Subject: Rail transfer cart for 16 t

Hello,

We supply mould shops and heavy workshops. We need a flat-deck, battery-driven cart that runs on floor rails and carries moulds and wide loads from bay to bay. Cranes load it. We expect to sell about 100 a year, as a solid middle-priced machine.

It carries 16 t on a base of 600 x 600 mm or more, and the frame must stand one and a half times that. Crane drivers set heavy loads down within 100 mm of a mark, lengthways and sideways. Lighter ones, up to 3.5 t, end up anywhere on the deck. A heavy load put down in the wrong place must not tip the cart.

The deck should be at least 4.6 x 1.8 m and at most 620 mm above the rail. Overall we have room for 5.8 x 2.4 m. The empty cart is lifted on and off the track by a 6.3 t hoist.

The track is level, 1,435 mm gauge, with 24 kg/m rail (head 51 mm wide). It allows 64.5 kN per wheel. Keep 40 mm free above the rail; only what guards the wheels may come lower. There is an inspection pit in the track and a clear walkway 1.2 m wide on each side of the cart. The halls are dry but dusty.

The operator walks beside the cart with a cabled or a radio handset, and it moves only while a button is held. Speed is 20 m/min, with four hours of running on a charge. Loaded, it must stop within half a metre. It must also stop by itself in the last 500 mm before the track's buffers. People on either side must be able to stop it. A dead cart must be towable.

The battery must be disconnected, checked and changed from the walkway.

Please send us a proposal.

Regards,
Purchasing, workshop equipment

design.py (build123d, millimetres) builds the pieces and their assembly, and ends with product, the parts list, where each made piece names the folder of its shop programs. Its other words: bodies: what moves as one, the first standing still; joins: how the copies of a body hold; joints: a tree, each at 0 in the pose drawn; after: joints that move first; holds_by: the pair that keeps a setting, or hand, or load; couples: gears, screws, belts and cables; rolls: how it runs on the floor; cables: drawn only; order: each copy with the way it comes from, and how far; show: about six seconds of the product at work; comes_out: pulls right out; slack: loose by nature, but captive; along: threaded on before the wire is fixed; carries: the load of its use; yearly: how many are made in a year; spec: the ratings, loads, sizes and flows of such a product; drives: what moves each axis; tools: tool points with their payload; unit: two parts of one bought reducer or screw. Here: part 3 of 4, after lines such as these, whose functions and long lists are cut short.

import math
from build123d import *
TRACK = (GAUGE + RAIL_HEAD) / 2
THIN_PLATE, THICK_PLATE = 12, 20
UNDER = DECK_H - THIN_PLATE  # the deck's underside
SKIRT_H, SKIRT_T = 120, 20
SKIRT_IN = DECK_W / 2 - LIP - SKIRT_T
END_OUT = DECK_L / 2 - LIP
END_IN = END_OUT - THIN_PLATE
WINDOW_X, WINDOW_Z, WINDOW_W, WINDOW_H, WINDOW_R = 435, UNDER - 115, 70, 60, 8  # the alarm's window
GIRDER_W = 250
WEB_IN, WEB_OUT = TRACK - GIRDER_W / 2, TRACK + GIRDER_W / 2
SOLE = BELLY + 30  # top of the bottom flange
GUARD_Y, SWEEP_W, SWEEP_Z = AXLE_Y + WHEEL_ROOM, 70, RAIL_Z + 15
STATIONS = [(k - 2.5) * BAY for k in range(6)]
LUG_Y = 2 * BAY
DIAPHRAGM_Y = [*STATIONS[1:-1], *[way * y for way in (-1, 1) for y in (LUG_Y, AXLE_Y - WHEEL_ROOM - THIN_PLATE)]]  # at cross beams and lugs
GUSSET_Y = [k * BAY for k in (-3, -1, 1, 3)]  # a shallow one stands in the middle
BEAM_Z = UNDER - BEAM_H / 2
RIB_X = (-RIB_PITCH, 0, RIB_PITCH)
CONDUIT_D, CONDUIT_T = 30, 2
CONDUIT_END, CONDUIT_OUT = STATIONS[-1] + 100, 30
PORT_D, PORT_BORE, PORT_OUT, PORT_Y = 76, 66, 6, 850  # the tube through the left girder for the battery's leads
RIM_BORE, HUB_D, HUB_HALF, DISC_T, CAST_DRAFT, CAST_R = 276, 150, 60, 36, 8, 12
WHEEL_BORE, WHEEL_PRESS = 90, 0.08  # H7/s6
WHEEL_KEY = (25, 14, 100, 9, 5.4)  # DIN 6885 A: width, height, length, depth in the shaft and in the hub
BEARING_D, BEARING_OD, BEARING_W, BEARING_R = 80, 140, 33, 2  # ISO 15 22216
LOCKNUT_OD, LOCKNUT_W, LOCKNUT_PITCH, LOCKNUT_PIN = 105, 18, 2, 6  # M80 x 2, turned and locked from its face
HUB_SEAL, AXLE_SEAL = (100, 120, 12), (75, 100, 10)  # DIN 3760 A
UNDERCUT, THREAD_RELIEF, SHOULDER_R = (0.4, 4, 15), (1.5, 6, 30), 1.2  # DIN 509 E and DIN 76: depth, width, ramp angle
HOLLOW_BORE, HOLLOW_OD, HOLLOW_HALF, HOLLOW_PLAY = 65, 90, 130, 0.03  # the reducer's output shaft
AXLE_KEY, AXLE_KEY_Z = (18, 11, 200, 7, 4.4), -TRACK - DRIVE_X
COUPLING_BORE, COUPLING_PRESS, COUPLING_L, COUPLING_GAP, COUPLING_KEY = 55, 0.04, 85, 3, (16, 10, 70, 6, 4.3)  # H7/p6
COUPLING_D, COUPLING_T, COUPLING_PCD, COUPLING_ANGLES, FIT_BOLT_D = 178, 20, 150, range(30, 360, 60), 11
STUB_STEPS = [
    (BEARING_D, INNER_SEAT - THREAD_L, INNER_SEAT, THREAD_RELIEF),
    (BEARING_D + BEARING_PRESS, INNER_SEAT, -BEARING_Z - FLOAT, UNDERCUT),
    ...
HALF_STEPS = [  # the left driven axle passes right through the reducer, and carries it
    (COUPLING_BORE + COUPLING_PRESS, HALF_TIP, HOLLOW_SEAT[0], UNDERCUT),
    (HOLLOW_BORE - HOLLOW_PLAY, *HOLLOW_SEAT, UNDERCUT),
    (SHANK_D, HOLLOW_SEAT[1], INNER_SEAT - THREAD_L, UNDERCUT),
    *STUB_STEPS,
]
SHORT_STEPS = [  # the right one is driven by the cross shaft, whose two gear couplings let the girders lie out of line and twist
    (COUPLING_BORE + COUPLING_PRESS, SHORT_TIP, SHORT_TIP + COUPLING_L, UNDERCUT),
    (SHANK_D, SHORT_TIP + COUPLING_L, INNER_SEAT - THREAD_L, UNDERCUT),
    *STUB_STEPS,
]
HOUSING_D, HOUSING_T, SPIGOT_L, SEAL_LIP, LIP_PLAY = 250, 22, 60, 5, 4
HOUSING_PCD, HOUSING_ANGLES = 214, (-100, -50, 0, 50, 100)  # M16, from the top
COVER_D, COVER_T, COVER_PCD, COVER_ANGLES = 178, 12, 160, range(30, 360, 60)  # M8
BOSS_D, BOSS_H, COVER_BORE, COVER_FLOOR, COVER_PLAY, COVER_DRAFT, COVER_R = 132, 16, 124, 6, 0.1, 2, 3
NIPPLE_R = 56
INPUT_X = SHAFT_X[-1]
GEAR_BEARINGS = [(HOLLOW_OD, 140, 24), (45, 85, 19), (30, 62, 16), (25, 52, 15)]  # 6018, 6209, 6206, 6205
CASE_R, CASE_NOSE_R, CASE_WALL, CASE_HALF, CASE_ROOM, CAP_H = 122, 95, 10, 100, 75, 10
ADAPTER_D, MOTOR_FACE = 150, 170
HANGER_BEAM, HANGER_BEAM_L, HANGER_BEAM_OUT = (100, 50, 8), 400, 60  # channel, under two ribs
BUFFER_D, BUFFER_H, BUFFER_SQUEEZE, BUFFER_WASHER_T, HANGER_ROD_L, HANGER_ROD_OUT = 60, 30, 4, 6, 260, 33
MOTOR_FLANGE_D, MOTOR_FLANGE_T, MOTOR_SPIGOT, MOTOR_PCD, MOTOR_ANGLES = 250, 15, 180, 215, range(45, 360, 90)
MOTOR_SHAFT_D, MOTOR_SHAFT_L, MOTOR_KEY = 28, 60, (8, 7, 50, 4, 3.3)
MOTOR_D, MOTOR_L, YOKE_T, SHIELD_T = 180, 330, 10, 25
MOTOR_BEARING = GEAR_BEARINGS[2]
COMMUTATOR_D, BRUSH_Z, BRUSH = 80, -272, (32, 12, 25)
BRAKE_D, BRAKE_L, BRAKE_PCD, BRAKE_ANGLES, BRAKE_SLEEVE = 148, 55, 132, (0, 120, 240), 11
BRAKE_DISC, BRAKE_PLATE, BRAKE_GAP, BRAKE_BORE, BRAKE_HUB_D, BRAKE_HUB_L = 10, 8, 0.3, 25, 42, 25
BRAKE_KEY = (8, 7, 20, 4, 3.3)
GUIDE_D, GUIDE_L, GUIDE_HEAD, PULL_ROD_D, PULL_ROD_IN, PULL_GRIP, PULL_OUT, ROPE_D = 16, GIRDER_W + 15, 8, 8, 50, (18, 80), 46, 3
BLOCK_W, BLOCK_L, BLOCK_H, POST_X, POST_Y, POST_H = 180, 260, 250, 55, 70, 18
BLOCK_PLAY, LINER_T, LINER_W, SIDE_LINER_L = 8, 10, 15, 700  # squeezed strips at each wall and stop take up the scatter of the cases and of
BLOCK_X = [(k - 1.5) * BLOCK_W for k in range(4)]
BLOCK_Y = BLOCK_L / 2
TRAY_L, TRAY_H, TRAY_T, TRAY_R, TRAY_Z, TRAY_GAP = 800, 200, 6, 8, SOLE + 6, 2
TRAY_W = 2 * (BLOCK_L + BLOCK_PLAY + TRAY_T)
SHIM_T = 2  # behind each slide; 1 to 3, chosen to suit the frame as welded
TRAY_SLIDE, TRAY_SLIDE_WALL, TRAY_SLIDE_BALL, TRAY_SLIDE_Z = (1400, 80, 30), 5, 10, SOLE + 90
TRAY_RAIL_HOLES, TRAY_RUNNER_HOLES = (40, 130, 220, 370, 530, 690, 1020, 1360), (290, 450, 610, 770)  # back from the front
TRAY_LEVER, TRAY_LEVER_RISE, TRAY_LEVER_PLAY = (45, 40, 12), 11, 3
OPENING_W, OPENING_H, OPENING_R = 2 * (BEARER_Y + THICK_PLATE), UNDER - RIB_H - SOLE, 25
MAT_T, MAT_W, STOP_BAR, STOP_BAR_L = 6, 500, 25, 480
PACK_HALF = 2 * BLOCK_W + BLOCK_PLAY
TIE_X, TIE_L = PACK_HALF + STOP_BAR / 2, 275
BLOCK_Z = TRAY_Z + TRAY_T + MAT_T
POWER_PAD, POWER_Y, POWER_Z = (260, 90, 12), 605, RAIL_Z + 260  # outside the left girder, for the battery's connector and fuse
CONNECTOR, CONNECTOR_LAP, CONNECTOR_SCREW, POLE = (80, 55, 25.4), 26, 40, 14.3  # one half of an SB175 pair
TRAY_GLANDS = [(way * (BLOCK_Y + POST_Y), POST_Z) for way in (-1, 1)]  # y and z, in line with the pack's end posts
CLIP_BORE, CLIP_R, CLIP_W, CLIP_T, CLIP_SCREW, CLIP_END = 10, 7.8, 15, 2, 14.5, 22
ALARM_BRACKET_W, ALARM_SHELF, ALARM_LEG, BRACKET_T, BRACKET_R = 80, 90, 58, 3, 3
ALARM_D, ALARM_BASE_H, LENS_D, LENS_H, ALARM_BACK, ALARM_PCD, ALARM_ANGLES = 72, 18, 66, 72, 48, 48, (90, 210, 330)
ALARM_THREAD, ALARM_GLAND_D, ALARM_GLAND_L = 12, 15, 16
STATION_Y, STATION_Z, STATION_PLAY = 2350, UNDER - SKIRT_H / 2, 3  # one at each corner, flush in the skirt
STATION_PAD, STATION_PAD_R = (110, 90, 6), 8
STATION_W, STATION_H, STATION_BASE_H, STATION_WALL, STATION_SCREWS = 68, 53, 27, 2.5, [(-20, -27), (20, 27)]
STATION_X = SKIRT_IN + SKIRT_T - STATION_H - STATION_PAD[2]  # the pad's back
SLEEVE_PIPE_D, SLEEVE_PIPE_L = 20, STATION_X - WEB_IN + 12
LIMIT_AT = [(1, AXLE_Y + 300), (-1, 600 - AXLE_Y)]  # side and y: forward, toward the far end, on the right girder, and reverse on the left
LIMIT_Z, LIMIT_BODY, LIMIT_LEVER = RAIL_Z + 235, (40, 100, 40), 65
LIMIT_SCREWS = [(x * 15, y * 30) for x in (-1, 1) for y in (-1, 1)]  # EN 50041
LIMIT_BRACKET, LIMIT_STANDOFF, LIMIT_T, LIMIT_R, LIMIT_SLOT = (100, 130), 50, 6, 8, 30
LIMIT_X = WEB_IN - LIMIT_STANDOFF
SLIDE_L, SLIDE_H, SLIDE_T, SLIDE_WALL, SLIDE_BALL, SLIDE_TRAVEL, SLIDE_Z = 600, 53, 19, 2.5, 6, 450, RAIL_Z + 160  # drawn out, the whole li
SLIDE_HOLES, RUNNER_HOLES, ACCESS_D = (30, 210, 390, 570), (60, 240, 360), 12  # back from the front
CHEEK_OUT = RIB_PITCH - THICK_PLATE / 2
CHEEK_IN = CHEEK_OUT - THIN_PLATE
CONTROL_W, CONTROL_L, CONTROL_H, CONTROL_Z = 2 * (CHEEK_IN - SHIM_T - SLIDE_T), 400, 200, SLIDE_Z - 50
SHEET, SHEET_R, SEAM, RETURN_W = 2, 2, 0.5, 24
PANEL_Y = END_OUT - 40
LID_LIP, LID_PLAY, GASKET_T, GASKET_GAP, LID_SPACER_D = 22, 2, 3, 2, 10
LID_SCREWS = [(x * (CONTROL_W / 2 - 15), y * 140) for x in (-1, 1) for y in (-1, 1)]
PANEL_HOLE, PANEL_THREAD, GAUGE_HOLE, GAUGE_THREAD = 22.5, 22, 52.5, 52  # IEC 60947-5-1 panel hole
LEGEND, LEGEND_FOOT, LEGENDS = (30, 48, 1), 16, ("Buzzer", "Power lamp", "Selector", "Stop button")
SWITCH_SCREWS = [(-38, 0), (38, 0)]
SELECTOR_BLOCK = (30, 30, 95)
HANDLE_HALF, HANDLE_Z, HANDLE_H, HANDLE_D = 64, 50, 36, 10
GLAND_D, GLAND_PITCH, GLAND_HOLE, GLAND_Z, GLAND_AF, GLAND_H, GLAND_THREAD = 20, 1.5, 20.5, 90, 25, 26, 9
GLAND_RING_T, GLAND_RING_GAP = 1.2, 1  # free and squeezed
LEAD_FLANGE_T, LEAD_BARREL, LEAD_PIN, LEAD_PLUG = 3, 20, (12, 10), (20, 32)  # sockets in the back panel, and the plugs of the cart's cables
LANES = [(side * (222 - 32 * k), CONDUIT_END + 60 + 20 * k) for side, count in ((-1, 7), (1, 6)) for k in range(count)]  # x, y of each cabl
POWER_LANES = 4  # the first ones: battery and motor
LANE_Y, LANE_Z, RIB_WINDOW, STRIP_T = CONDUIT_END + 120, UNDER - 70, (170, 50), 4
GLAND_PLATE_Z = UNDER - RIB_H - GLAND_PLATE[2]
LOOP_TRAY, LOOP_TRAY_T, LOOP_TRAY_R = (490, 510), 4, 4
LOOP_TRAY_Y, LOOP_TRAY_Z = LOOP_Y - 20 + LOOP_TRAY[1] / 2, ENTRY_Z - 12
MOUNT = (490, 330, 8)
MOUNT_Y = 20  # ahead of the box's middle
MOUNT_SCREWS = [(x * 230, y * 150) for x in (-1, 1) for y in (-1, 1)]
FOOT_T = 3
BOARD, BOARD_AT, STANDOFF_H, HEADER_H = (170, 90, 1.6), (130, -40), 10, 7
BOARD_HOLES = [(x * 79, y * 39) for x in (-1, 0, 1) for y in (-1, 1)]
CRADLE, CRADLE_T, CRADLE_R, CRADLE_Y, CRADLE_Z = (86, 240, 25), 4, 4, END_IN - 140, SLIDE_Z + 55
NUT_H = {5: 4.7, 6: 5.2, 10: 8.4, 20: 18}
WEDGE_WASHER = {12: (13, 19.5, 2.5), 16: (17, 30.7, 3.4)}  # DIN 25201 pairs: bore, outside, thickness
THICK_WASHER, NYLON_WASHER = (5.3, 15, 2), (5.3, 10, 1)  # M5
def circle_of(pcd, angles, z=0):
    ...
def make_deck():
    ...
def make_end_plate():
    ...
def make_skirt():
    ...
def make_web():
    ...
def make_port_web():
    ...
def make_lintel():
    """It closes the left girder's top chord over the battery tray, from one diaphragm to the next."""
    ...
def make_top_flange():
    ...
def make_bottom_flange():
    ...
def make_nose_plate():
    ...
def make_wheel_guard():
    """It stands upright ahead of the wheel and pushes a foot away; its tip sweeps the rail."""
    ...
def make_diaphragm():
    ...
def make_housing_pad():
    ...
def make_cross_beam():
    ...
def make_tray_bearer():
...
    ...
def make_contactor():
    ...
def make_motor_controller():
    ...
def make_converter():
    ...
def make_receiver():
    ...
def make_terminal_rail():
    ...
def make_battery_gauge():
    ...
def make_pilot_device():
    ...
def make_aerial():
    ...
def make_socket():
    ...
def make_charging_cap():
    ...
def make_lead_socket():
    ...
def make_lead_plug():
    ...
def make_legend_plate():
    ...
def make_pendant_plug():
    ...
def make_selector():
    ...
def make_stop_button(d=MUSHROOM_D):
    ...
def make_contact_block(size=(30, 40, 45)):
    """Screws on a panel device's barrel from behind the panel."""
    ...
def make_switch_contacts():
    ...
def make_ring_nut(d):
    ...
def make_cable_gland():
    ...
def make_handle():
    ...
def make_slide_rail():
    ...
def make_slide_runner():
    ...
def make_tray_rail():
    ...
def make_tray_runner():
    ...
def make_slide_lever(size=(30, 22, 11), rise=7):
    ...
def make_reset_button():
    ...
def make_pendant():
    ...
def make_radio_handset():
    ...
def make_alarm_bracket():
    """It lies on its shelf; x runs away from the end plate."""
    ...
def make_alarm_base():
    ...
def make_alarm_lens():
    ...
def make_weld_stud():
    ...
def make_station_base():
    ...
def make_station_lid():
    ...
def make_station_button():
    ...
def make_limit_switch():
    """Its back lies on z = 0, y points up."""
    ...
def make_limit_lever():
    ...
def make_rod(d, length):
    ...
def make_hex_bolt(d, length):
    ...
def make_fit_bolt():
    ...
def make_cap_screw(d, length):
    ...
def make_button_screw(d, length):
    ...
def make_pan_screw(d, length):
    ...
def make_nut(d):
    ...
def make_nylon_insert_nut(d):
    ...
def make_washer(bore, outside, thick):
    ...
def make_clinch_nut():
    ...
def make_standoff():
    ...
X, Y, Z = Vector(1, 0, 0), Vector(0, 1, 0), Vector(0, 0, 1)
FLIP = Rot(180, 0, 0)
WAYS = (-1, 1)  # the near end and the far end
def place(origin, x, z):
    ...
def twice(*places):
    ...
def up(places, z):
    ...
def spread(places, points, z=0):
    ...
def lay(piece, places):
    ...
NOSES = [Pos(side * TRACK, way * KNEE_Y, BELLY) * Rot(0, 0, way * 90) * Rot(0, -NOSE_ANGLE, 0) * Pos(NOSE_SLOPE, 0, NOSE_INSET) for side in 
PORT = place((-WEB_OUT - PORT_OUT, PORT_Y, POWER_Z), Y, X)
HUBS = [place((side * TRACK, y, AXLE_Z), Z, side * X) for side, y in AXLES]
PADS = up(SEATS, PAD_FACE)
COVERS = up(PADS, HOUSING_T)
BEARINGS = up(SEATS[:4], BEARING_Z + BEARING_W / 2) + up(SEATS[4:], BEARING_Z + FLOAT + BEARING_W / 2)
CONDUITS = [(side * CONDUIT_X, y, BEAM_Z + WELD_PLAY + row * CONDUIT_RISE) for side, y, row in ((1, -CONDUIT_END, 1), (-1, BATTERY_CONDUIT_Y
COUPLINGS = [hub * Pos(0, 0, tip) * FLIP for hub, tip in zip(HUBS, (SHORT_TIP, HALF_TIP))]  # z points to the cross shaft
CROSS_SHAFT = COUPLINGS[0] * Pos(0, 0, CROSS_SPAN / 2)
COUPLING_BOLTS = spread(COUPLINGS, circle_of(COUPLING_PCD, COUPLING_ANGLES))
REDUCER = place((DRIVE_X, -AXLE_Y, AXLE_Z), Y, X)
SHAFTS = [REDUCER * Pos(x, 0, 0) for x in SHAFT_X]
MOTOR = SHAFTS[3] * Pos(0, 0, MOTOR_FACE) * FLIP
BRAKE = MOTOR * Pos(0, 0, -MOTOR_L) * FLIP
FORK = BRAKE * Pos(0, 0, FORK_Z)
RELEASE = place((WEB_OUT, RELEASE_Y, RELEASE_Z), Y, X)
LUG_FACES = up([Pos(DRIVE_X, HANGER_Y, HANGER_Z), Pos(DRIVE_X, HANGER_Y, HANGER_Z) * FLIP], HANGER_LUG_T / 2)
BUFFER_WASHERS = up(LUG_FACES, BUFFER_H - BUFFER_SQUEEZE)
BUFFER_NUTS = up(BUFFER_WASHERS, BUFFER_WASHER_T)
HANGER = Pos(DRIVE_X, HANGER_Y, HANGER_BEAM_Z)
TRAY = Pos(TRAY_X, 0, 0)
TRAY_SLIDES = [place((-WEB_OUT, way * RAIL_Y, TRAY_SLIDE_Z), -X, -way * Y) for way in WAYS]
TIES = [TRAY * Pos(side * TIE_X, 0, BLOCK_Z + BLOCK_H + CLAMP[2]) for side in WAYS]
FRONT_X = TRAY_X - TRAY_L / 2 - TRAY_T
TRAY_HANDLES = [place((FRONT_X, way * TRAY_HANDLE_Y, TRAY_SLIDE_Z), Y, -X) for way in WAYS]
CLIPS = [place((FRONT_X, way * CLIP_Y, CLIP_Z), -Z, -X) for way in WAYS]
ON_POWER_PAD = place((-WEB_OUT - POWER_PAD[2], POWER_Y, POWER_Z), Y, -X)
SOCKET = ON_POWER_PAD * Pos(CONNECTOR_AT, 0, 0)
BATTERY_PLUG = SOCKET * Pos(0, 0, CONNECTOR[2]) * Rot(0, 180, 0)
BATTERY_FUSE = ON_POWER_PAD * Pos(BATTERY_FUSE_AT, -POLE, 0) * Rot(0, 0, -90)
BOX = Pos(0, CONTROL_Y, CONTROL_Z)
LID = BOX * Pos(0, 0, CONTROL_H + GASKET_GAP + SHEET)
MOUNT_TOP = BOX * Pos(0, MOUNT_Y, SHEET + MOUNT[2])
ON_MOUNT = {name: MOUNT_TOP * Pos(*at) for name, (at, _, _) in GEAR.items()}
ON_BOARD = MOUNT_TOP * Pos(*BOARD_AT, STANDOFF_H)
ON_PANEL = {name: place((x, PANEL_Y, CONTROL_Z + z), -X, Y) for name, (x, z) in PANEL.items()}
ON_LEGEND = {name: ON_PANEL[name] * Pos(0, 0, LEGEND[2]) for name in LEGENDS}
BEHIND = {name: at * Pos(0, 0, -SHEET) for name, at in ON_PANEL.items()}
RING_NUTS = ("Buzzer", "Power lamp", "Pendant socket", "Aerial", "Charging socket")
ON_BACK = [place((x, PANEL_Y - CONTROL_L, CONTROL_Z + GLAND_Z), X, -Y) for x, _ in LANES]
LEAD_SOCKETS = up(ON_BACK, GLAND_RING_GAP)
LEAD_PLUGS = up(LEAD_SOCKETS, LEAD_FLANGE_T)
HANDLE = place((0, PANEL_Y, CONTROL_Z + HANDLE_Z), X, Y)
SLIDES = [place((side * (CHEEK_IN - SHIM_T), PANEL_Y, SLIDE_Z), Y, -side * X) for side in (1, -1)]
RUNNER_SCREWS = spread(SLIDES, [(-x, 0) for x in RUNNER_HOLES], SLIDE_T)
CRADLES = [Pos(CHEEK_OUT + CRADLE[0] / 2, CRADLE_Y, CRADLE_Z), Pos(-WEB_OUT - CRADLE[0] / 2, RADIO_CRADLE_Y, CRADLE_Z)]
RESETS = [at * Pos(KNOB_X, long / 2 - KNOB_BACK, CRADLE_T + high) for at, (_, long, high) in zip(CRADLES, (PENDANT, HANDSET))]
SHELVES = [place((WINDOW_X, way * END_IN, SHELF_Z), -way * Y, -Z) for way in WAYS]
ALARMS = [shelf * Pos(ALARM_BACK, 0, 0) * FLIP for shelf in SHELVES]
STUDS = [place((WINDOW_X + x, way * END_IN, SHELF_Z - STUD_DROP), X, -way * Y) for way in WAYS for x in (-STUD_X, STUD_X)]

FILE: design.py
STATION_PADS = twice(*[place((STATION_X, way * STATION_Y, STATION_Z), Y, X) for way in WAYS])  # near and far right, far and near left
STOP_STATIONS = up(STATION_PADS, STATION_PAD[2])
LIMITS = [place((side * LIMIT_X, y, LIMIT_Z), -side * Y, -side * X) for side, y in LIMIT_AT]
LIMIT_WASHERS = spread([at * FLIP for at in LIMITS], LIMIT_SCREWS, LIMIT_T)

if __name__ == "__main__":
    assembly = Compound(children=[
        Pos(0, 0, UNDER) * make_deck(),  # Deck-1
        *lay(make_end_plate(), [place((0, y, UNDER), X, -Y) for y in (-END_IN, END_OUT)]),  # End plate
        *lay(make_skirt(), twice(place((SKIRT_IN, 0, UNDER - SKIRT_H / 2), Y, X))),  # Skirt
        *lay(make_web(), [place((x, 0, 0), Y, X) for x in (WEB_IN, WEB_OUT - THICK_PLATE)]),  # Web
        *lay(make_port_web(), [place((x, 0, 0), Y, X) for x in (-WEB_IN - THICK_PLATE, -WEB_OUT)]),  # Port web
        *lay(make_top_flange(), twice(Pos(TRACK, 0, UNDER - THICK_PLATE))),  # Top flange
        *lay(make_bottom_flange(), twice(Pos(TRACK, 0, SOLE - THICK_PLATE))),  # Bottom flange
        *lay(make_nose_plate(), NOSES),  # Nose plate
        *lay(make_wheel_guard(), twice(*[place((TRACK, way * GUARD_Y, 0), -way * X, way * Y) for way in WAYS])),  # Wheel guard
        *lay(make_diaphragm(), twice(*[place((TRACK, y + THIN_PLATE / 2, SOLE), X, -Y) for y in DIAPHRAGM_Y])),  # Diaphragm
        Pos(-TRACK, 0, SOLE + OPENING_H) * make_lintel(),  # Lintel-1
        *lay(make_housing_pad(), PADS),  # Housing pad
        *lay(make_cross_beam(), twice(*[place((0, y, BEAM_Z), X, Y) for y in STATIONS[3:]])),  # Cross beam
        *lay(make_middle_rib(), [place((x - THICK_PLATE / 2, 0, UNDER), Y, X) for x in RIB_X]),  # Middle rib
        *lay(make_bay_rib(), twice(*[place((x - THICK_PLATE / 2, y, UNDER), Y, X) for y in STATIONS[3:5] for x in RIB_X])),  # Bay rib
        *lay(make_end_rib(), twice(*[place((x - THICK_PLATE / 2, STATIONS[5], UNDER), Y, X) for x in RIB_X])),  # End rib
        *lay(make_gusset(), twice(*[place((WEB_OUT, y + THIN_PLATE / 2, UNDER), X, -Y) for y in GUSSET_Y])),  # Gusset
        *lay(make_middle_gusset(), twice(place((WEB_OUT, THIN_PLATE / 2, UNDER), X, -Y))),  # Middle gusset
        *lay(make_tray_bearer(), up(TRAY_SLIDES, -SHIM_T - THICK_PLATE)),  # Tray bearer
        *lay(make_lifting_lug(), twice(*[place((WEB_OUT, way * LUG_Y + THICK_PLATE / 2, UNDER), X, -Y) for way in WAYS])),  # Lifting lug
        *lay(make_towing_eye(), [place((-WINDOW_X - way * THICK_PLATE / 2, way * END_IN, UNDER), way * Y, way * X) for way in WAYS]),  # Towing eye
        HANGER * make_hanger_beam(),  # Hanger beam-1
        place(CONDUITS[0], X, Y) * make_signal_conduit(),  # Signal conduit-1
        place(CONDUITS[1], X, Y) * make_battery_conduit(),  # Battery conduit-1
        place(CONDUITS[2], X, Y) * make_motor_conduit(),  # Motor conduit-1
        *lay(make_bush(CONDUIT_D, CONDUIT_D - 2 * CONDUIT_T - 2), [place((x, end, z), X, way * Y) for x, y, z in CONDUITS for end, way in ((y, -1), (CONDUIT_END, 1))]),  # Conduit bush
        *lay(make_cable_sleeve(), [pad * FLIP for pad in STATION_PADS]),  # Cable sleeve
        *lay(make_bush(SLEEVE_PIPE_D, 7), [pad * FLIP for pad in up(STATION_PADS, -SLEEVE_PIPE_L)]),  # Sleeve bush
        PORT * make_port_tube(),  # Port tube-1
        *lay(make_bush(PORT_D, PORT_BORE), [PORT * FLIP, PORT * Pos(0, 0, GIRDER_W + 2 * PORT_OUT)]),  # Port bush
        *lay(make_edge_strip(), [place((x, way * LANE_Y, LANE_Z), Y, X) for way, ribs in ((1, RIB_X[::2]), (-1, RIB_X)) for x in ribs]),  # Edge strip
        *lay(make_station_pad(), STATION_PADS),  # Station pad
        *lay(make_limit_bracket(), [place((side * LIMIT_X, y - LIMIT_BRACKET[0] + LIMIT_BODY[0], LIMIT_Z), Y, side * X) for side, y in LIMIT_AT]),  # Limit bracket
        ON_POWER_PAD * Pos(0, 0, -POWER_PAD[2]) * make_power_pad(),  # Power pad-1
        Pos(0, LANE_Y, GLAND_PLATE_Z) * make_gland_plate(),  # Gland plate-1
        Pos(0, LOOP_TRAY_Y, LOOP_TRAY_Z) * make_loop_tray(),  # Loop tray-1
        Pos(0, LOOP_TRAY_Y + LOOP_TRAY[1] / 2, LOOP_TRAY_Z) * make_tray_edging(),  # Tray edging-1
        *lay(make_cheek(), [place((x, END_IN, 0), Y, X) for x in (CHEEK_IN, -CHEEK_OUT)]),  # Cheek
        *lay(make_cradle(), CRADLES),  # Cradle
        *lay(make_weld_stud(), STUDS),  # Weld stud

        *lay(make_wheel(), HUBS),  # Wheel
        HUBS[0] * make_short_axle(),  # Short axle-1
        HUBS[1] * make_half_axle(),  # Half axle-1
        *lay(make_stub_axle(), HUBS[2:]),  # Stub axle
        *lay(make_key(WHEEL_KEY, WHEEL_BORE), HUBS),  # Wheel key
        HUBS[1] * Pos(0, 0, AXLE_KEY_Z) * make_key(AXLE_KEY, HOLLOW_BORE),  # Axle key-1
        CROSS_SHAFT * make_cross_shaft(),  # Cross shaft-1
        *lay(make_key(COUPLING_KEY, COUPLING_BORE), up(COUPLINGS, -COUPLING_L / 2) + up(COUPLINGS, COUPLING_GAP + COUPLING_L / 2)),  # Coupling key
        *lay(make_coupling_flange(), [at * FLIP for at in COUPLINGS]),  # Coupling flange
        *lay(make_coupling_hub(), up(COUPLINGS, COUPLING_GAP)),  # Coupling hub
        *lay(make_coupling_sleeve(), COUPLINGS),  # Coupling sleeve
        *lay(make_fit_bolt(), up(COUPLING_BOLTS, COUPLING_T)),  # Coupling bolt
        *lay(make_nylon_insert_nut(10), up([at * FLIP for at in COUPLING_BOLTS], COUPLING_T)),  # Coupling nut
        *lay(make_seal_sleeve(), up(HUBS, HUB_HALF)),  # Seal sleeve
        *lay(make_bearing_housing(), PADS),  # Bearing housing
        *lay(make_shaft_seal(HUB_SEAL), [at * FLIP for at in up(PADS, SEAL_LIP - SPIGOT_L + HUB_SEAL[2])]),  # Hub seal
        *lay(make_bearing_outer_ring(), BEARINGS),  # Bearing outer ring
        *lay(make_bearing_inner_ring(), BEARINGS),  # Bearing inner ring
        *lay(make_locknut(), up(BEARINGS, BEARING_W / 2)),  # Locknut
        *lay(make_locating_cover(), COVERS[:4]),  # Locating cover
        *lay(make_seal_cover(), COVERS[4:6]),  # Seal cover
        *lay(make_floating_cover(), COVERS[6:]),  # Floating cover
        *lay(make_shaft_seal(AXLE_SEAL), [at * FLIP for at in up(COVERS[4:6], AXLE_SEAL[2] + 1)]),  # Axle seal
        *lay(make_grease_nipple(), spread(COVERS, [(NIPPLE_R, 0)], BOSS_H)),  # Grease nipple
        *lay(make_hex_bolt(8, 25), spread(COVERS, circle_of(COVER_PCD, COVER_ANGLES), COVER_T)),  # Cover screw
        *lay(make_washer(*WEDGE_WASHER[16]), spread(COVERS, circle_of(HOUSING_PCD, HOUSING_ANGLES))),  # Housing washer

        *lay(make_hex_bolt(16, 50), spread(COVERS, circle_of(HOUSING_PCD, HOUSING_ANGLES), WEDGE_WASHER[16][2])),  # Housing bolt

        REDUCER * make_reducer_case(),  # Reducer case-1
        SHAFTS[0] * make_reducer_output(),  # Reducer output-1
        SHAFTS[1] * make_reducer_third_shaft(),  # Reducer third shaft-1
        SHAFTS[2] * make_reducer_second_shaft(),  # Reducer second shaft-1
        SHAFTS[3] * make_reducer_input(),  # Reducer input-1
        *lay(make_ball_bearing(GEAR_BEARINGS[0]), up([SHAFTS[0], SHAFTS[0] * FLIP], CASE_ROOM)),  # Reducer output bearing
        *lay(make_ball_bearing(GEAR_BEARINGS[1]), up([SHAFTS[1], SHAFTS[1] * FLIP], CASE_ROOM)),  # Reducer third bearing
        *lay(make_ball_bearing(GEAR_BEARINGS[2]), up([SHAFTS[2], SHAFTS[2] * FLIP], CASE_ROOM)),  # Reducer second bearing
        *lay(make_ball_bearing(GEAR_BEARINGS[3]), up([SHAFTS[3], SHAFTS[3] * FLIP], CASE_ROOM)),  # Reducer input bearing
        MOTOR * make_motor_stator(),  # Motor stator-1
        MOTOR * make_motor_armature(),  # Motor armature-1
        *lay(make_ball_bearing(MOTOR_BEARING), up([MOTOR, MOTOR * Pos(0, 0, -MOTOR_L) * FLIP], -SHIELD_T)),  # Motor bearing
        *lay(make_motor_brush(), [MOTOR * Rot(0, 0, a) * Pos(COMMUTATOR_D / 2 + 0.05, 0, BRUSH_Z) for a in MOTOR_ANGLES]),  # Motor brush
        MOTOR * Rot(0, 0, 180) * Pos(0, 0, MOTOR_KEY_Z) * make_key(MOTOR_KEY, MOTOR_SHAFT_D),  # Motor key-1
        *lay(make_washer(*WEDGE_WASHER[12]), spread([MOTOR * FLIP], circle_of(MOTOR_PCD, MOTOR_ANGLES), MOTOR_FLANGE_T)),  # Motor washer
        *lay(make_hex_bolt(12, 35), spread([MOTOR * FLIP], circle_of(MOTOR_PCD, MOTOR_ANGLES), MOTOR_FLANGE_T + WEDGE_WASHER[12][2])),  # Motor bolt
        MOTOR * Pos(0, 0, BRAKE_KEY_Z) * make_key(BRAKE_KEY, BRAKE_BORE),  # Brake key-1
        BRAKE * make_brake_body(),  # Brake body-1
        BRAKE * make_brake_plate(),  # Brake plate-1
        BRAKE * make_brake_disc(),  # Brake disc-1
        FORK * make_brake_lever(),  # Brake lever-1
        *lay(make_cap_screw(6, 65), spread([BRAKE], circle_of(BRAKE_PCD, BRAKE_ANGLES), BRAKE_L)),  # Brake screw
        RELEASE * make_release_guide(),  # Release guide-1
        RELEASE * make_release_handle(),  # Release handle-1
        RELEASE * Pos(0, 0, -GIRDER_W) * make_ring_nut(GUIDE_D),  # Release nut-1
        HANGER * Pos(0, 0, HANGER_ROD_OUT) * make_rod(20, HANGER_ROD_L),  # Hanger rod-1
        *lay(make_hanger_buffer(), up(LUG_FACES, -BUFFER_SQUEEZE / 2)),  # Hanger buffer
        *lay(make_buffer_washer(), BUFFER_WASHERS),  # Buffer washer
        *lay(make_nut(20), [HANGER * Pos(0, 0, HANGER_BEAM[2]), HANGER * FLIP, *BUFFER_NUTS, *up(BUFFER_NUTS, NUT_H[20])]),  # Hanger nut

        TRAY * Pos(0, 0, TRAY_Z) * make_battery_tray(),  # Battery tray-1
        place((FRONT_X, 0, 0), Y, X) * make_tray_front(),  # Tray front-1
        *lay(make_tray_stop(), [TRAY * Pos(side * TIE_X, 0, TRAY_Z + TRAY_T) for side in WAYS]),  # Tray stop
        TRAY * Pos(0, 0, TRAY_Z + TRAY_T) * make_battery_mat(),  # Battery mat-1
        *lay(make_liner(SIDE_LINER_L), [TRAY * at for at in twice(place((0, TRAY_T - TRAY_W / 2, BLOCK_Z + BLOCK_H / 2), X, Y))]),  # Side liner
        *lay(make_liner(STOP_BAR_L), [TRAY * at for at in twice(place((-PACK_HALF, 0, BLOCK_Z + 10), Y, X))]),  # End liner
        *lay(make_battery(), [TRAY * at for at in twice(*[Pos(x, -BLOCK_Y, BLOCK_Z) for x in BLOCK_X])]),  # Battery
        TRAY * Pos(0, 0, BLOCK_Z + BLOCK_H) * make_battery_clamp(),  # Battery clamp-1
        *lay(make_rod(10, TIE_L), up(TIES, 18)),  # Tie rod
        *lay(make_nylon_insert_nut(10), TIES),  # Tie nut
        *lay(make_tray_shim(), up(TRAY_SLIDES, -SHIM_T)),  # Tray shim
        *lay(make_tray_rail(), TRAY_SLIDES),  # Tray rail
        *lay(make_tray_runner(), TRAY_SLIDES),  # Tray runner
        *lay(make_slide_lever(TRAY_LEVER, TRAY_LEVER_RISE), TRAY_SLIDES),  # Tray lever
        *lay(make_button_screw(8, 20), spread(TRAY_SLIDES, [(-x, 0) for x in TRAY_RAIL_HOLES], TRAY_SLIDE_WALL)),  # Tray rail screw
        *lay(make_button_screw(6, 12), [at * FLIP for at in spread(TRAY_SLIDES, [(-x, 0) for x in TRAY_RUNNER_HOLES], TRAY_SLIDE[2] - TRAY_SLIDE_WALL)]),  # Tray runner screw
        *lay(make_handle(), TRAY_HANDLES),  # Tray handle
        *lay(make_pan_screw(5, 16), spread([at * FLIP for at in TRAY_HANDLES], [(-HANDLE_HALF, 0), (HANDLE_HALF, 0)], TRAY_T)),  # Tray handle screw
        *lay(make_cable_gland(), [place((FRONT_X, y, z), Y, -X) for y, z in TRAY_GLANDS]),  # Tray gland
        *lay(make_cable_clip(), CLIPS),  # Cable clip
        *lay(make_cap_screw(6, 20), spread(CLIPS, [(CLIP_SCREW, 0)], CLIP_T)),  # Clip screw
        *lay(make_nylon_insert_nut(6), spread([at * FLIP for at in CLIPS], [(CLIP_SCREW, 0)], TRAY_T)),  # Clip nut
        SOCKET * make_connector_half(),  # Battery socket-1
        BATTERY_PLUG * make_connector_half(),  # Battery plug-1
        *lay(make_cap_screw(6, 35), spread([ON_POWER_PAD], CONNECTOR_SCREWS, CONNECTOR[2])),  # Socket screw
        BATTERY_FUSE * make_fuse_holder(),  # Battery fuse-1
        BATTERY_FUSE * make_fuse_cover(),  # Fuse cover-1
        *lay(make_pan_screw(4, 10), spread([ON_POWER_PAD], BATTERY_FUSE_SCREWS, FOOT_T)),  # Fuse screw

        BOX * make_control_box(),  # Control box-1
        place((0, PANEL_Y, CONTROL_Z), X, -Y) * make_front_panel(),  # Front panel-1
        place((0, PANEL_Y - CONTROL_L + SHEET, CONTROL_Z), X, -Y) * make_back_panel(),  # Back panel-1
        LID * FLIP * make_control_lid(),  # Control lid-1
        LID * Pos(0, 0, -SHEET - GASKET_T) * make_lid_gasket(),  # Lid gasket-1
        *lay(make_clinch_nut(), [at * FLIP for at in spread([BOX], LID_SCREWS, CONTROL_H - SHEET)] + up(RUNNER_SCREWS, SHEET)),  # Clinch nut
        *lay(make_washer(NYLON_WASHER[0], LID_SPACER_D, GASKET_GAP), spread([BOX], LID_SCREWS, CONTROL_H)),  # Lid spacer
        *lay(make_washer(*NYLON_WASHER), spread([LID], LID_SCREWS)),  # Lid washer
        *lay(make_pan_screw(5, 10), spread([LID], LID_SCREWS, NYLON_WASHER[2])),  # Lid screw
        MOUNT_TOP * Pos(0, 0, -MOUNT[2]) * make_mounting_plate(),  # Mounting plate-1
        *lay(make_pan_screw(5, 10), spread([BOX * Pos(0, MOUNT_Y, 0) * FLIP], MOUNT_SCREWS)),  # Plate screw
        ON_MOUNT["Fuse holder"] * make_fuse_holder(),  # Fuse holder-1
        ON_MOUNT["Contactor"] * make_contactor(),  # Contactor-1
        ON_MOUNT["Safety relay"] * make_safety_relay(),  # Safety relay-1
        ON_MOUNT["Motor controller"] * make_motor_controller(),  # Motor controller-1
        ON_MOUNT["Branch fuses"] * make_branch_fuses(),  # Branch fuses-1
        ON_MOUNT["Converter"] * make_converter(),  # Converter-1
        ON_MOUNT["Receiver"] * make_receiver(),  # Receiver-1
        ON_MOUNT["Terminal rail"] * make_terminal_rail(),  # Terminal rail-1
        *lay(make_pan_screw(4, 10), spread([MOUNT_TOP], GEAR_SCREWS, FOOT_T)),  # Gear screw
        *lay(make_standoff(), spread([MOUNT_TOP], STANDOFFS)),  # Standoff
        ON_BOARD * make_relay_board(),  # Relay board-1
        *lay(make_pan_screw(3, 6), spread([ON_BOARD], BOARD_HOLES, BOARD[2])),  # Board screw
        ON_PANEL["Battery gauge"] * make_battery_gauge(),  # Battery gauge-1
        BEHIND["Battery gauge"] * make_ring_nut(GAUGE_THREAD),  # Gauge nut-1
        *lay(make_legend_plate(), [ON_PANEL[name] for name in LEGENDS]),  # Legend plate
        ON_LEGEND["Buzzer"] * make_pilot_device(),  # Buzzer-1
        ON_LEGEND["Power lamp"] * make_pilot_device(),  # Power lamp-1
        ON_PANEL["Pendant socket"] * make_socket(),  # Pendant socket-1
        ON_PANEL["Aerial"] * make_aerial(),  # Aerial-1
        ON_PANEL["Charging socket"] * make_socket(),  # Charging socket-1
        ON_PANEL["Charging socket"] * Pos(0, 0, 3) * make_charging_cap(),  # Charging cap-1
        *lay(make_ring_nut(PANEL_THREAD), [BEHIND[name] for name in RING_NUTS]),  # Ring nut
        ON_LEGEND["Selector"] * make_selector(),  # Selector-1
        BEHIND["Selector"] * make_contact_block(SELECTOR_BLOCK),  # Selector contacts-1
        ON_LEGEND["Stop button"] * make_stop_button(),  # Stop button-1
        BEHIND["Stop button"] * make_contact_block(),  # Stop contacts-1
        ON_PANEL["Main switch"] * make_stop_button(60),  # Main switch-1
        BEHIND["Main switch"] * make_switch_contacts(),  # Main switch contacts-1
        *lay(make_pan_screw(5, 10), spread([ON_PANEL["Main switch"]], SWITCH_SCREWS)),  # Switch screw
        HANDLE * make_handle(),  # Handle-1
        *lay(make_pan_screw(5, 10), spread([HANDLE * FLIP], [(-HANDLE_HALF, 0), (HANDLE_HALF, 0)], SHEET)),  # Handle screw
        *lay(make_washer(GLAND_D + 0.2, GLAND_AF, GLAND_RING_T), up(ON_BACK, (GLAND_RING_GAP - GLAND_RING_T) / 2)),  # Gland ring
        *lay(make_lead_socket(), LEAD_SOCKETS[:POWER_LANES]),  # Power socket
        *lay(make_lead_socket(), LEAD_SOCKETS[POWER_LANES:]),  # Signal socket
        *lay(make_lead_plug(), LEAD_PLUGS[:POWER_LANES]),  # Power plug
        *lay(make_lead_plug(), LEAD_PLUGS[POWER_LANES:]),  # Signal plug
        *lay(make_cable_gland(), [Pos(x, y, GLAND_PLATE_Z) * FLIP for x, y in LANES]),  # Cable gland
        *lay(make_ring_nut(GLAND_D), up(ON_BACK, -SHEET)),  # Gland nut
        *lay(make_slide_shim(), up(SLIDES, -SHIM_T)),  # Slide shim
        *lay(make_slide_rail(), SLIDES),  # Slide rail
        *lay(make_slide_runner(), SLIDES),  # Slide runner
        *lay(make_slide_lever(), SLIDES),  # Slide lever
        *lay(make_button_screw(5, 12), spread(SLIDES, [(-x, 0) for x in SLIDE_HOLES], SLIDE_WALL)),  # Rail screw
        *lay(make_button_screw(5, 8), [at * FLIP for at in up(RUNNER_SCREWS, -SLIDE_WALL)]),  # Runner screw
        ON_PANEL["Pendant socket"] * make_pendant_plug(),  # Pendant plug-1
        CRADLES[0] * Pos(0, 0, CRADLE_T) * make_pendant(),  # Pendant-1
        CRADLES[1] * Pos(0, 0, CRADLE_T) * make_radio_handset(),  # Radio handset-1
        RESETS[0] * make_reset_button(),  # Pendant reset button-1
        RESETS[1] * make_reset_button(),  # Radio reset button-1

        *lay(make_alarm_bracket(), SHELVES),  # Alarm bracket
        *lay(make_alarm_base(), ALARMS),  # Alarm base
        *lay(make_alarm_lens(), up(ALARMS, ALARM_BASE_H)),  # Alarm lamp
        *lay(make_pan_screw(4, 12), spread([at * FLIP for at in ALARMS], circle_of(ALARM_PCD, ALARM_ANGLES), BRACKET_T)),  # Alarm screw
        *lay(make_nylon_insert_nut(6), up(STUDS, BRACKET_T)),  # Stud nut
        *lay(make_station_base(), STOP_STATIONS),  # Station base
        *lay(make_bush(SLEEVE_PIPE_D, 7), up(STOP_STATIONS, STATION_WALL)),  # Station bush
        *lay(make_station_lid(), [at * FLIP for at in up(STOP_STATIONS, STATION_H)]),  # Station lid
        *lay(make_station_button(), up(STOP_STATIONS, STATION_H)),  # Station button
        *lay(make_pan_screw(4, 8), spread(STOP_STATIONS, STATION_SCREWS, STATION_WALL)),  # Station screw
        *lay(make_limit_switch(), LIMITS),  # Limit switch
        *lay(make_limit_lever(), spread(LIMITS, [(0, -LIMIT_BODY[1] / 2 - 15)], LIMIT_BODY[2])),  # Limit lever
        *lay(make_cap_screw(5, 60), spread(LIMITS, LIMIT_SCREWS, LIMIT_BODY[2])),  # Limit screw
        *lay(make_washer(*THICK_WASHER), LIMIT_WASHERS),  # Limit washer
        *lay(make_nylon_insert_nut(5), up(LIMIT_WASHERS, THICK_WASHER[2])),  # Limit nut
    ])


# ---------------------------------------------------------------- Pieces
YELLOW, GREY, LIGHT_GREY = "#f0b400 paint", "#34383d paint", "#b9bdc1 paint"
STEEL = "mild steel S235"


def made(material, finish, *names):
    return {name: {"folder": name.lower().replace(" ", "_"), "material": material, "finish": finish} for name in names}


def bought(what, material, finish, grams, *threads):
    return {"bought": what, "material": material, "finish": finish, "grams": grams, **({"threads": list(threads)} if threads else {})}


def thread(male, d, pitch, start, end, at=(0, 0)):
    return {"male": male, "d": d, "pitch": pitch, "from": [*at[:2], start], "to": [*at[:2], end]}


def barrel(length, d=PANEL_THREAD):
    return thread(True, d, 1.5, 0, -length)


ROLLER_BEARING = "spherical roller bearing 22216, 80 x 140 x 33"
GEAR_UNIT = "shaft-mounted three-stage helical reducer 82:1, 3000 N m, hollow shaft 65, motor flange FF215"
MOTOR_UNIT = "brushed DC traction motor 48 V 2.2 kW 1500 rpm 57 A, flange FF215, second shaft end"
BRAKE_UNIT = "spring-applied brake 20 N m, 24 V 40 W, bore 25, with hand release lever"
RELEASE_UNIT = "pull handle for wire rope, stroke 28, not locking, in a guide M16 x 1.5"
COUPLING_UNIT = "flexible half of a crowned-tooth gear coupling, 3500 N m, bore 55, flange 178"
FUSE_UNIT = "fuse holder with clear cover and ANL fuse 125 A 80 V"
CHARGING_UNIT = "keyed touch-proof charging socket 22 mm with cap, 2 poles 60 V 30 A, and a break contact 5 A that the plug opens"
SLIDE_UNIT = "locking ball-bearing drawer slide 53 x 600, three-quarter extension 450, 80 kg"
TRAY_SLIDE_UNIT = "heavy-duty ball-bearing slide 80 x 30 x 1400, two-thirds extension 950, locking shut and drawn out, 600 kg a pair"
ALARM_UNIT = "sound-and-light alarm beacon 24 V 5 W, 110 dB"
STATION_UNIT = "emergency stop station 68 x 68, 40 mm head, 2 NC, 10 A"
LIMIT_UNIT = "roller lever limit switch EN 50041, 1 NC, 10 A, IP65"
SELECTOR_UNIT = "rotary cam selector switch 22 mm, 3 positions 1-0-2, 6 changeover poles, break before make, 10 A"
STOP_UNIT = "emergency stop button 22 mm, 40 mm head, twist release, 2 NC, 10 A"
PENDANT_UNIT = "pendant station, 6 buttons, guarded reset button, speed knob and stop with 2 NC, 24 V, with 3 m curly lead"
RADIO_UNIT = "radio remote control handset with its own cells, 4 buttons, guarded start and reset button with zero-position check, speed knob and stop"
CONNECTOR_UNIT = "two-pole battery connector pair SB175, 175 A, contacts for 16 mm2"
SWITCH_UNIT = "mushroom battery main switch 48 V 125 A"
BLOCK_THREAD = thread(False, PANEL_THREAD, 1.5, 0, -12)

pieces = {
    **made("steel S355", YELLOW, "Deck"),  # at the proof load S235 might yield over a rib
    **made(STEEL, YELLOW, "End plate", "Skirt", "Cross beam", "Middle rib", "Bay rib", "End rib", "Gusset", "Middle gusset", "Lifting lug", "Towing eye", "Hanger beam",
           "Signal conduit", "Battery conduit", "Motor conduit", "Gland plate", "Loop tray", "Cheek", "Cradle"),
    **made(STEEL, GREY, "Web", "Port web", "Top flange", "Bottom flange", "Nose plate", "Wheel guard", "Diaphragm", "Housing pad", "Cable sleeve", "Port tube", "Station pad",
           "Lintel", "Tray bearer", "Power pad", "Limit bracket", "Battery tray", "Tray front", "Tray stop", "Battery clamp"),
    **made(STEEL, "#2b62b8 paint", "Alarm bracket"),
    **made(STEEL, "zinc steel", "Buffer washer"),
    **made("alloy steel 42CrMo4", "steel", "Wheel", "Half axle", "Short axle", "Stub axle"),  # the cast wheel is hardened all through, not on its tread alone
    **made("steel C45", "steel", "Seal sleeve"),
    **made("steel C45", GREY, "Cross shaft"),
    **made("ductile iron", GREY, "Bearing housing", "Locating cover", "Floating cover", "Seal cover"),
    **made("steel DC01", LIGHT_GREY, "Control box", "Front panel", "Back panel", "Control lid"),
    **made("steel DC01", "zinc steel", "Slide shim", "Tray shim"),
    **made("aluminium 5052-H32", "aluminium", "Mounting plate"),
    **made("rubber EPDM", "black rubber", "Battery mat"),
    **made("foam", "black foam", "Lid gasket"),
    **made("FR4", "green", "Relay board"),
    "Conduit bush": bought("rubber end bush for tube 30", "rubber EPDM", "black rubber", 3),
    **{name: bought("rubber cable-grip grommet for tube 20, cable 7", "rubber EPDM", "black rubber", 4) for name in ("Sleeve bush", "Station bush")},
    "Port bush": bought("rubber end bush for tube 76", "rubber EPDM", "black rubber", 20),
    "Tray edging": bought("rubber edge strip for 4 mm sheet", "rubber EPDM", "black rubber", 35),
    "Edge strip": bought("rubber edge grommet strip for 20 mm plate", "rubber EPDM", "black rubber", 60),
    "Weld stud": bought("weld stud M6 x 16, ISO 13918 PT", "steel", "zinc steel", 4, thread(True, 6, 1, 16, 1)),
    "Wheel key": bought("parallel key DIN6885 A 25 x 14 x 100", "steel C45", "steel", 260),
    "Axle key": bought("parallel key DIN6885 A 18 x 11 x 200", "steel C45", "steel", 305),
    "Coupling key": bought("parallel key DIN6885 A 16 x 10 x 70", "steel C45", "steel", 84),
    "Coupling flange": bought("rigid half of a gear coupling, 3500 N m, bore 55, flange 178", "steel C45", "blackened steel", 5700),
    "Coupling hub": bought(COUPLING_UNIT, "alloy steel 42CrMo4", "blackened steel", 2500),
    "Coupling sleeve": bought(COUPLING_UNIT, "alloy steel 42CrMo4", "blackened steel", 3500),
    "Coupling bolt": bought("hexagon fit bolt DIN 609 M10 x 55, shank 11, class 8.8", "steel", "blackened steel", 50, thread(True, 10, 1.5, -55, 3 - 2 * COUPLING_T)),
    "Motor key": bought("parallel key DIN6885 A 8 x 7 x 50", "steel C45", "steel", 21),
    "Brake key": bought("parallel key DIN6885 A 8 x 7 x 20", "steel C45", "steel", 8),
    "Hub seal": bought("rotary shaft seal 100 x 120 x 12, type A, nbr", "rubber NBR", "black rubber", 90),
    "Axle seal": bought("rotary shaft seal 75 x 100 x 10, type A, nbr", "rubber NBR", "black rubber", 70),
    "Bearing outer ring": bought(ROLLER_BEARING, "bearing steel 100Cr6", "steel", 750),
    "Bearing inner ring": bought(ROLLER_BEARING, "bearing steel 100Cr6", "steel", 1300),
    "Locknut": bought("bearing locknut M80 x 2 with face holes and axial locking screws", "steel", "blackened steel", 450, thread(False, BEARING_D, LOCKNUT_PITCH, 0, LOCKNUT_W)),
    "Grease nipple": bought("cone-head lubricating nipple M6", "zinc steel", "zinc steel", 3, thread(True, 6, 1, 0, -5.5)),
    "Reducer case": bought(GEAR_UNIT, "cast iron", GREY, 62500, *[thread(False, 12, 1.75, MOTOR_FACE, MOTOR_FACE - 22, (INPUT_X + x, y)) for x, y, _ in circle_of(MOTOR_PCD, MOTOR_ANGLES)]),
    "Reducer output": bought(GEAR_UNIT, "case-hardening steel 16MnCr5", "steel", 22800),
    "Reducer third shaft": bought(GEAR_UNIT, "case-hardening steel 16MnCr5", "steel", 8700),
    "Reducer second shaft": bought(GEAR_UNIT, "case-hardening steel 16MnCr5", "steel", 4200),
    "Reducer input": bought(GEAR_UNIT, "case-hardening steel 16MnCr5", "steel", 1400),
    "Reducer output bearing": bought(GEAR_UNIT, "bearing steel 100Cr6", "steel", 1150),
    "Reducer third bearing": bought(GEAR_UNIT, "bearing steel 100Cr6", "steel", 410),
    "Reducer second bearing": bought(GEAR_UNIT, "bearing steel 100Cr6", "steel", 200),
    "Reducer input bearing": bought(GEAR_UNIT, "bearing steel 100Cr6", "steel", 130),
    "Motor stator": bought(MOTOR_UNIT, "steel", "#22262a paint", 30000, *[thread(False, 6, 1, -MOTOR_L, 14 - MOTOR_L, at) for at in circle_of(BRAKE_PCD, BRAKE_ANGLES)]),
    "Motor armature": bought(MOTOR_UNIT, "steel", "copper", 18000),
    "Motor bearing": bought(MOTOR_UNIT, "bearing steel 100Cr6", "steel", 200),
    "Motor brush": bought(MOTOR_UNIT, "graphite", "dark grey", 25),
    "Brake body": bought(BRAKE_UNIT, STEEL, "zinc steel", 2830),
    "Brake plate": bought(BRAKE_UNIT, STEEL, "steel", 960),
    "Brake disc": bought(BRAKE_UNIT, "steel hub, aluminium disc with linings", "black", 415),
    "Brake lever": bought(BRAKE_UNIT, STEEL, "zinc steel", 250),
    "Release guide": bought(RELEASE_UNIT, "zinc steel", "zinc steel", 330, thread(True, GUIDE_D, 1.5, -GUIDE_L, 5 - GIRDER_W)),
    "Release handle": bought(RELEASE_UNIT, "zinc steel", "red paint", 190),
    "Release nut": bought("thin nut M16 x 1.5", "zinc steel", "zinc steel", 10, thread(False, GUIDE_D, 1.5, 0, -6)),
    "Hanger buffer": bought("torque arm rubber buffer 60 x 20.5 x 30", "rubber NR", "black rubber", 90),
    "Battery": bought("sealed lead-acid traction battery 6 V 180 Ah", "ABS", "dark grey plastic", 33000),
    "Side liner": bought(f"self-adhesive soft rubber strip 15 x 10 x {SIDE_LINER_L}", "rubber EPDM", "black rubber", 60),
    "End liner": bought(f"self-adhesive soft rubber strip 15 x 10 x {STOP_BAR_L}", "rubber EPDM", "black rubber", 40),
    "Cable clip": bought("cable clamp, P-clip 10 mm, band 15 wide, rubber-lined steel, M6", "zinc steel", "zinc steel", 10),
    "Battery socket": bought(CONNECTOR_UNIT, "PC", "blue plastic", 160),
    "Battery plug": bought(CONNECTOR_UNIT, "PC", "blue plastic", 160),
    "Battery fuse": bought(FUSE_UNIT, "bakelite", "black plastic", 160),
    "Fuse cover": bought(FUSE_UNIT, "PC", "clear", 35),
    "Fuse holder": bought("fuse holder with ANL fuse 80 A 80 V", "bakelite", "black plastic", 160),
    "Branch fuses": bought("two-way fuse block with blade fuses 30 A and 5 A, 80 V", "pa6", "black plastic", 60),
    "Contactor": bought("DC main contactor 48 V 100 A with mirror contact, coil 24 V 10 W", "bakelite", "black plastic", 450),
    "Safety relay": bought("two-channel emergency stop safety relay 24 V 2 W, contacts 6 A, with monitored manual reset", "pa6", "yellow plastic", 190),
    "Motor controller": bought("four-quadrant DC motor controller 48 V 200 A with ramps, regenerative braking, static-return-to-off interlock, precharge, contactor driver and brake driver", "aluminium", "black", 1400),
    "Converter": bought("DC-DC converter 48 V to 24 V 120 W with fuse, common minus", "aluminium", "aluminium", 420),
    "Receiver": bought("radio remote control receiver 24 V 3 W with two stop relays, forward, reverse and start relays, and a speed output", "ABS", "orange plastic", 300),
    "Terminal rail": bought("mounting rail 35 with 24 two-tier terminals 4 mm2 32 A", "pa6", "grey plastic", 320),
    "Standoff": bought("hexagon standoff M3 x 10, male-female", "brass", "brass", 2, thread(True, 3, 0.5, 0, -6), thread(False, 3, 0.5, STANDOFF_H, STANDOFF_H - 7)),
    "Battery gauge": bought("battery gauge 48 V, 52 mm", "ABS", "black plastic", 60, barrel(35, GAUGE_THREAD)),
    "Gauge nut": bought("ring nut M52 x 1.5", "pa6", "black plastic", 5, thread(False, GAUGE_THREAD, 1.5, 0, -6)),
    "Buzzer": bought("panel buzzer 22 mm, 24 V 0.5 W", "pa6", "orange plastic", 20, barrel(38)),
    "Power lamp": bought("signal lamp 22 mm, LED, 24 V 0.5 W", "pa6", "red plastic", 18, barrel(38)),
    "Pendant socket": bought("keyed panel socket 22 mm, 12 poles, 5 A", "zinc", "chrome", 30, barrel(24)),
    "Charging socket": bought(CHARGING_UNIT, "zinc", "chrome", 35, barrel(24)),
    "Charging cap": bought(CHARGING_UNIT, "rubber EPDM", "black rubber", 5),
    "Legend plate": bought("blank legend holder 30 x 48 for 22 mm devices", "pa6", "black plastic", 2),
    "Aerial": bought("panel aerial 433 MHz", "ABS", "black plastic", 25, barrel(20)),
    "Ring nut": bought("panel nut M22 x 1.5", "pa6", "grey plastic", 3, thread(False, PANEL_THREAD, 1.5, 0, -6)),
    "Selector": bought(SELECTOR_UNIT, "pa6", "black plastic", 20, barrel(14)),
    "Selector contacts": bought(SELECTOR_UNIT, "pa6", "grey plastic", 110, BLOCK_THREAD),
    "Stop button": bought(STOP_UNIT, "pa6", "red plastic", 28, barrel(14)),
    "Stop contacts": bought(STOP_UNIT, "pa6", "grey plastic", 25, BLOCK_THREAD),
    "Main switch": bought(SWITCH_UNIT, "pa6", "red plastic", 60, barrel(14)),
    "Main switch contacts": bought(SWITCH_UNIT, "bakelite", "black plastic", 330, BLOCK_THREAD, *[thread(False, 5, 0.8, 0, -12, at) for at in SWITCH_SCREWS]),
    **{name: bought("bow handle 128, M5", "steel", "chrome", 120, *[thread(False, 5, 0.8, 0, 12, (x, 0)) for x in (-HANDLE_HALF, HANDLE_HALF)]) for name in ("Handle", "Tray handle")},
    **{name: bought("cable gland M20 x 1.5, cable 7 to 13 mm, nylon, IP68", "pa6", "black plastic", 11, barrel(GLAND_THREAD, GLAND_D)) for name in ("Cable gland", "Tray gland")},
    "Power socket": bought("keyed touch-proof panel socket M20, 1 pole, 120 A", "pa6", "orange plastic", 25, barrel(LEAD_BARREL, GLAND_D)),
    "Signal socket": bought("keyed panel socket M20, 4 poles, 10 A", "pa6", "black plastic", 12, barrel(LEAD_BARREL, GLAND_D)),
    "Power plug": bought("coded touch-proof push-pull plug with cable clamp, 1 pole, 120 A, for 16 mm2", "pa6", "orange plastic", 30),
    "Signal plug": bought("coded push-pull plug with cable clamp, 4 poles, 10 A", "pa6", "black plastic", 15),
    "Gland nut": bought("gland locknut M20 x 1.5", "pa6", "black plastic", 2, thread(False, GLAND_D, GLAND_PITCH, 0, -6)),
    "Gland ring": bought("flat sealing ring 20.2 x 25 x 1.2, EPDM", "rubber EPDM", "black rubber", 0.3),
    "Lid spacer": bought("spacer ring 5.3 x 10 x 2", "pa6", "grey plastic", 0.2),
    "Limit washer": bought("thick washer M5, DIN 7349", "zinc steel", "zinc steel", 2.4),
    **{name: bought(f"wedge-locking washer pair M{d}, DIN 25201", "zinc steel", "zinc steel", grams) for name, d, grams in (("Housing washer", 16, 12), ("Motor washer", 12, 3))},
    "Slide rail": bought(SLIDE_UNIT, "zinc steel", "zinc steel", 1200),
    "Slide runner": bought(SLIDE_UNIT, "zinc steel", "zinc steel", 1100),
    "Slide lever": bought(SLIDE_UNIT, "pa6", "blue plastic", 8),
    "Tray rail": bought(TRAY_SLIDE_UNIT, "zinc steel", "zinc steel", 8200),
    "Tray runner": bought(TRAY_SLIDE_UNIT, "zinc steel", "zinc steel", 7000),
    "Tray lever": bought(TRAY_SLIDE_UNIT, "pa6", "blue plastic", 25),
    "Pendant plug": bought("keyed angled cable plug, 12 poles, 5 A", "zinc", "black plastic", 40),
    "Pendant": bought(PENDANT_UNIT, "ABS", "yellow plastic", 450),
    "Pendant reset button": bought(PENDANT_UNIT, "pa6", "blue plastic", 1),
    "Radio handset": bought(RADIO_UNIT, "ABS", "orange plastic", 260),
    "Radio reset button": bought(RADIO_UNIT, "pa6", "green plastic", 1),
    "Alarm base": bought(ALARM_UNIT, "ABS", "dark grey plastic", 130, *[thread(False, 4, 0.7, 0, ALARM_THREAD, at) for at in circle_of(ALARM_PCD, [-a for a in ALARM_ANGLES])]),
    "Alarm lamp": bought(ALARM_UNIT, "PC", "#8c1410 plastic", 70),
    "Station base": bought(STATION_UNIT, "ABS", "grey plastic", 40),
    "Station lid": bought(STATION_UNIT, "ABS", "yellow plastic", 60),
    "Station button": bought(STATION_UNIT, "pa6", "red plastic", 28),
    "Limit switch": bought(LIMIT_UNIT, "zinc", "blue paint", 380),
    "Limit lever": bought(LIMIT_UNIT, "zinc steel", "zinc steel", 60),
    # Screws that have no locking washer or nut go in with thread locker, all but the lid's
    **{name: {"bought": size} for size, names in {
        "ISO4017 M16x50": ["Housing bolt"], "ISO4017 M12x35": ["Motor bolt"], "ISO4017 M8x25": ["Cover screw"],
        f"ROD M20x{HANGER_ROD_L}": ["Hanger rod"], f"ROD M10x{TIE_L}": ["Tie rod"], "NYLON M5": ["Lid washer"], "CLINCH M5": ["Clinch nut"],
        "ISO4032 M20": ["Hanger nut"], "ISO7040 M10": ["Tie nut", "Coupling nut"], "ISO7040 M6": ["Stud nut", "Clip nut"], "ISO7040 M5": ["Limit nut"],
        "ISO4762 M6x65": ["Brake screw"], "ISO4762 M6x35": ["Socket screw"], "ISO4762 M6x20": ["Clip screw"], "ISO4762 M5x60": ["Limit screw"],
        "ISO7380 M8x20": ["Tray rail screw"], "ISO7380 M6x12": ["Tray runner screw"], "ISO7380 M5x12": ["Rail screw"], "ISO7380 M5x8": ["Runner screw"], "ISO7045 M5x16": ["Tray handle screw"],
        "ISO7045 M5x10": ["Lid screw", "Plate screw", "Handle screw", "Switch screw"], "ISO7045 M4x12": ["Alarm screw"], "ISO7045 M4x10": ["Gear screw", "Fuse screw"],
        "ISO7045 M4x8": ["Station screw"], "ISO7045 M3x6": ["Board screw"],
    }.items() for name in names},
}

for name, steps in (("Half axle", HALF_STEPS), ("Short axle", SHORT_STEPS), ("Stub axle", STUB_STEPS)):
    pieces[name]["threads"] = [thread(True, d, LOCKNUT_PITCH, start, end) for d, start, end, relief in steps if relief == THREAD_RELIEF]
pieces["Tray stop"]["threads"] = [thread(False, 10, 1.5, STOP_BAR, 0)]


# ---------------------------------------------------------------- Joins and order of assembly
def copies(name, *numbers):
    return [f"{name}-{k}" for k in numbers or (1,)]


def batch(name, count, k=0):
    """Batch k of this many copies."""
    return copies(name, *range(k * count + 1, (k + 1) * count + 1))


def ones(*names):
    return [f"{name}-1" for name in names]


def pairs(first, second, how="weld"):
    return [[a, b, how] for a in first for b in second]


def put(names, way=None, travel=0):
    return {"put": names, **({"from": list(way), "travel": travel} if travel else {})}


def lead_in(names, *moves):
    """They come along these moves, which are listed from their place outward."""
    return {"put": names, "path": [list(move) for move in moves]}


def group(name, steps):
    return {"group": name, "steps": steps}


DECK = ["Deck-1"]
BEAMS = [batch("Cross beam", 3, end) for end in (0, 1)]  # far half and near half, from the middle out
RIBS = [[batch("Bay rib", 3, 2 * end), batch("Bay rib", 3, 2 * end + 1), batch("End rib", 3, end)] for end in (0, 1)]
END_PLATES = copies("End plate", 2, 1)
LEAD_SOCKET_NAMES, LEAD_PLUG_NAMES = [batch(f"Power {half}", POWER_LANES) + batch(f"Signal {half}", len(LANES) - POWER_LANES) for half in ("socket", "plug")]

joins, order = [], []  # the frame's welds are MAG fillets; its studs are stud welded
for g, (side, web) in enumerate(((1, "Web"), (-1, "Port web"))):
    inner, outer, top, bottom = copies(web, 1), copies(web, 2), copies("Top flange", g + 1), copies("Bottom flange", g + 1)
    walls, noses = batch("Diaphragm", len(DIAPHRAGM_Y), g) + batch("Wheel guard", 2, g), batch("Nose plate", 2, g)
    tubes, lintel = batch("Cable sleeve", 2, g) + ["Port tube-1"] * g, ["Lintel-1"] * g
    outer_pads, inner_pads = copies("Housing pad", g + 1, g + 3), copies("Housing pad", g + 5, g + 7)
    outriggers, skirt = batch("Gusset", len(GUSSET_Y), g) + copies("Middle gusset", g + 1) + batch("Lifting lug", 2, g), copies("Skirt", g + 1)
    joins += pairs(inner + outer, top + bottom + walls + noses + tubes + lintel + DECK + END_PLATES) + pairs(top, walls) + pairs(inner, inner_pads) + pairs(outer, outer_pads)
    joins += pairs(outer + DECK + skirt, outriggers) + pairs(skirt, DECK + END_PLATES) + pairs(inner, BEAMS[0] + BEAMS[1] + copies("Limit bracket", g + 1))
    order.append(group(f"girder {g + 1}", [  # its pads go in as cut, with their stock
        put(top), put(inner, -side * X, 50), put(walls, -Z, 550), *[put(lintel, -Z, 400)] * g, put(outer, side * X, 50), put(bottom + noses, -Z, 100),
        put(outer_pads, side * X, 60), put(inner_pads, -side * X, 60), put(tubes, side * X, 300)]))
for k in range(1, len(STATION_PADS) + 1):
    joins += pairs([f"Station pad-{k}"], [f"Cable sleeve-{k}", f"Skirt-{(k + 1) // 2}"]) + pairs([f"Sleeve bush-{k}", f"Station bush-{k}"], [f"Cable sleeve-{k}"], "press")
joins += pairs(batch("Port bush", 2), ["Port tube-1"], "press")
joins += pairs(["Lintel-1"], batch("Diaphragm", len(DIAPHRAGM_Y), 1)[1:3]) + pairs(batch("Tray bearer", 2), ["Web-1", *batch("Port web", 2)])
for end in (0, 1):
    joins += pairs(BEAMS[end] + sum(RIBS[end], []) + [END_PLATES[end]], DECK) + pairs(batch("Middle rib", 3), BEAMS[end][:1])
    for ribs, ends in zip(RIBS[end], zip(BEAMS[end], BEAMS[end][1:] + [END_PLATES[end]])):
        joins += pairs(ribs, ends)
    joins += pairs([END_PLATES[end]], batch("Weld stud", 2, 1 - end)) + pairs(copies("Cheek", end + 1), [f"End rib-{3 - 2 * end}", END_PLATES[0]])
joins += pairs(batch("Middle rib", 3), DECK) + pairs(["Hanger beam-1"], RIBS[1][1][1:]) + pairs(["Gland plate-1"], RIBS[0][2])
joins += pairs(["Port web-2"], ["Power pad-1", "Cradle-2"]) + [["Cheek-1", "Cradle-1", "weld"], [BEAMS[0][2], "Loop tray-1", "weld"]]
joins += pairs(batch("Towing eye", 2), DECK) + [[f"Towing eye-{k}", f"End plate-{k}", "weld"] for k in (1, 2)]
joins += [["Tray edging-1", "Loop tray-1", "glue"]] + pairs(batch("Side liner", 2), ["Battery tray-1"], "glue") + [[f"End liner-{k}", f"Tray stop-{k}", "glue"] for k in (1, 2)]
joins += pairs(["Signal conduit-1"], BEAMS[0] + BEAMS[1]) + pairs(["Battery conduit-1"], BEAMS[0][1:]) + pairs(["Motor conduit-1"], BEAMS[0] + BEAMS[1][:2])
joins += pairs(batch("Tray stop", 2) + ["Tray front-1"], ["Battery tray-1"])
for k, conduit in enumerate(ones("Signal conduit", "Battery conduit", "Motor conduit")):
    joins += pairs(batch("Conduit bush", 2, k), [conduit], "press")
joins += pairs(ones("Front panel", "Back panel"), ["Control box-1"])  # TIG corner seams
joins += [["Battery mat-1", "Battery tray-1", "glue"], ["Lid gasket-1", "Control lid-1", "glue"]] + pairs(batch("Clinch nut", 10), ["Control box-1"], "press")
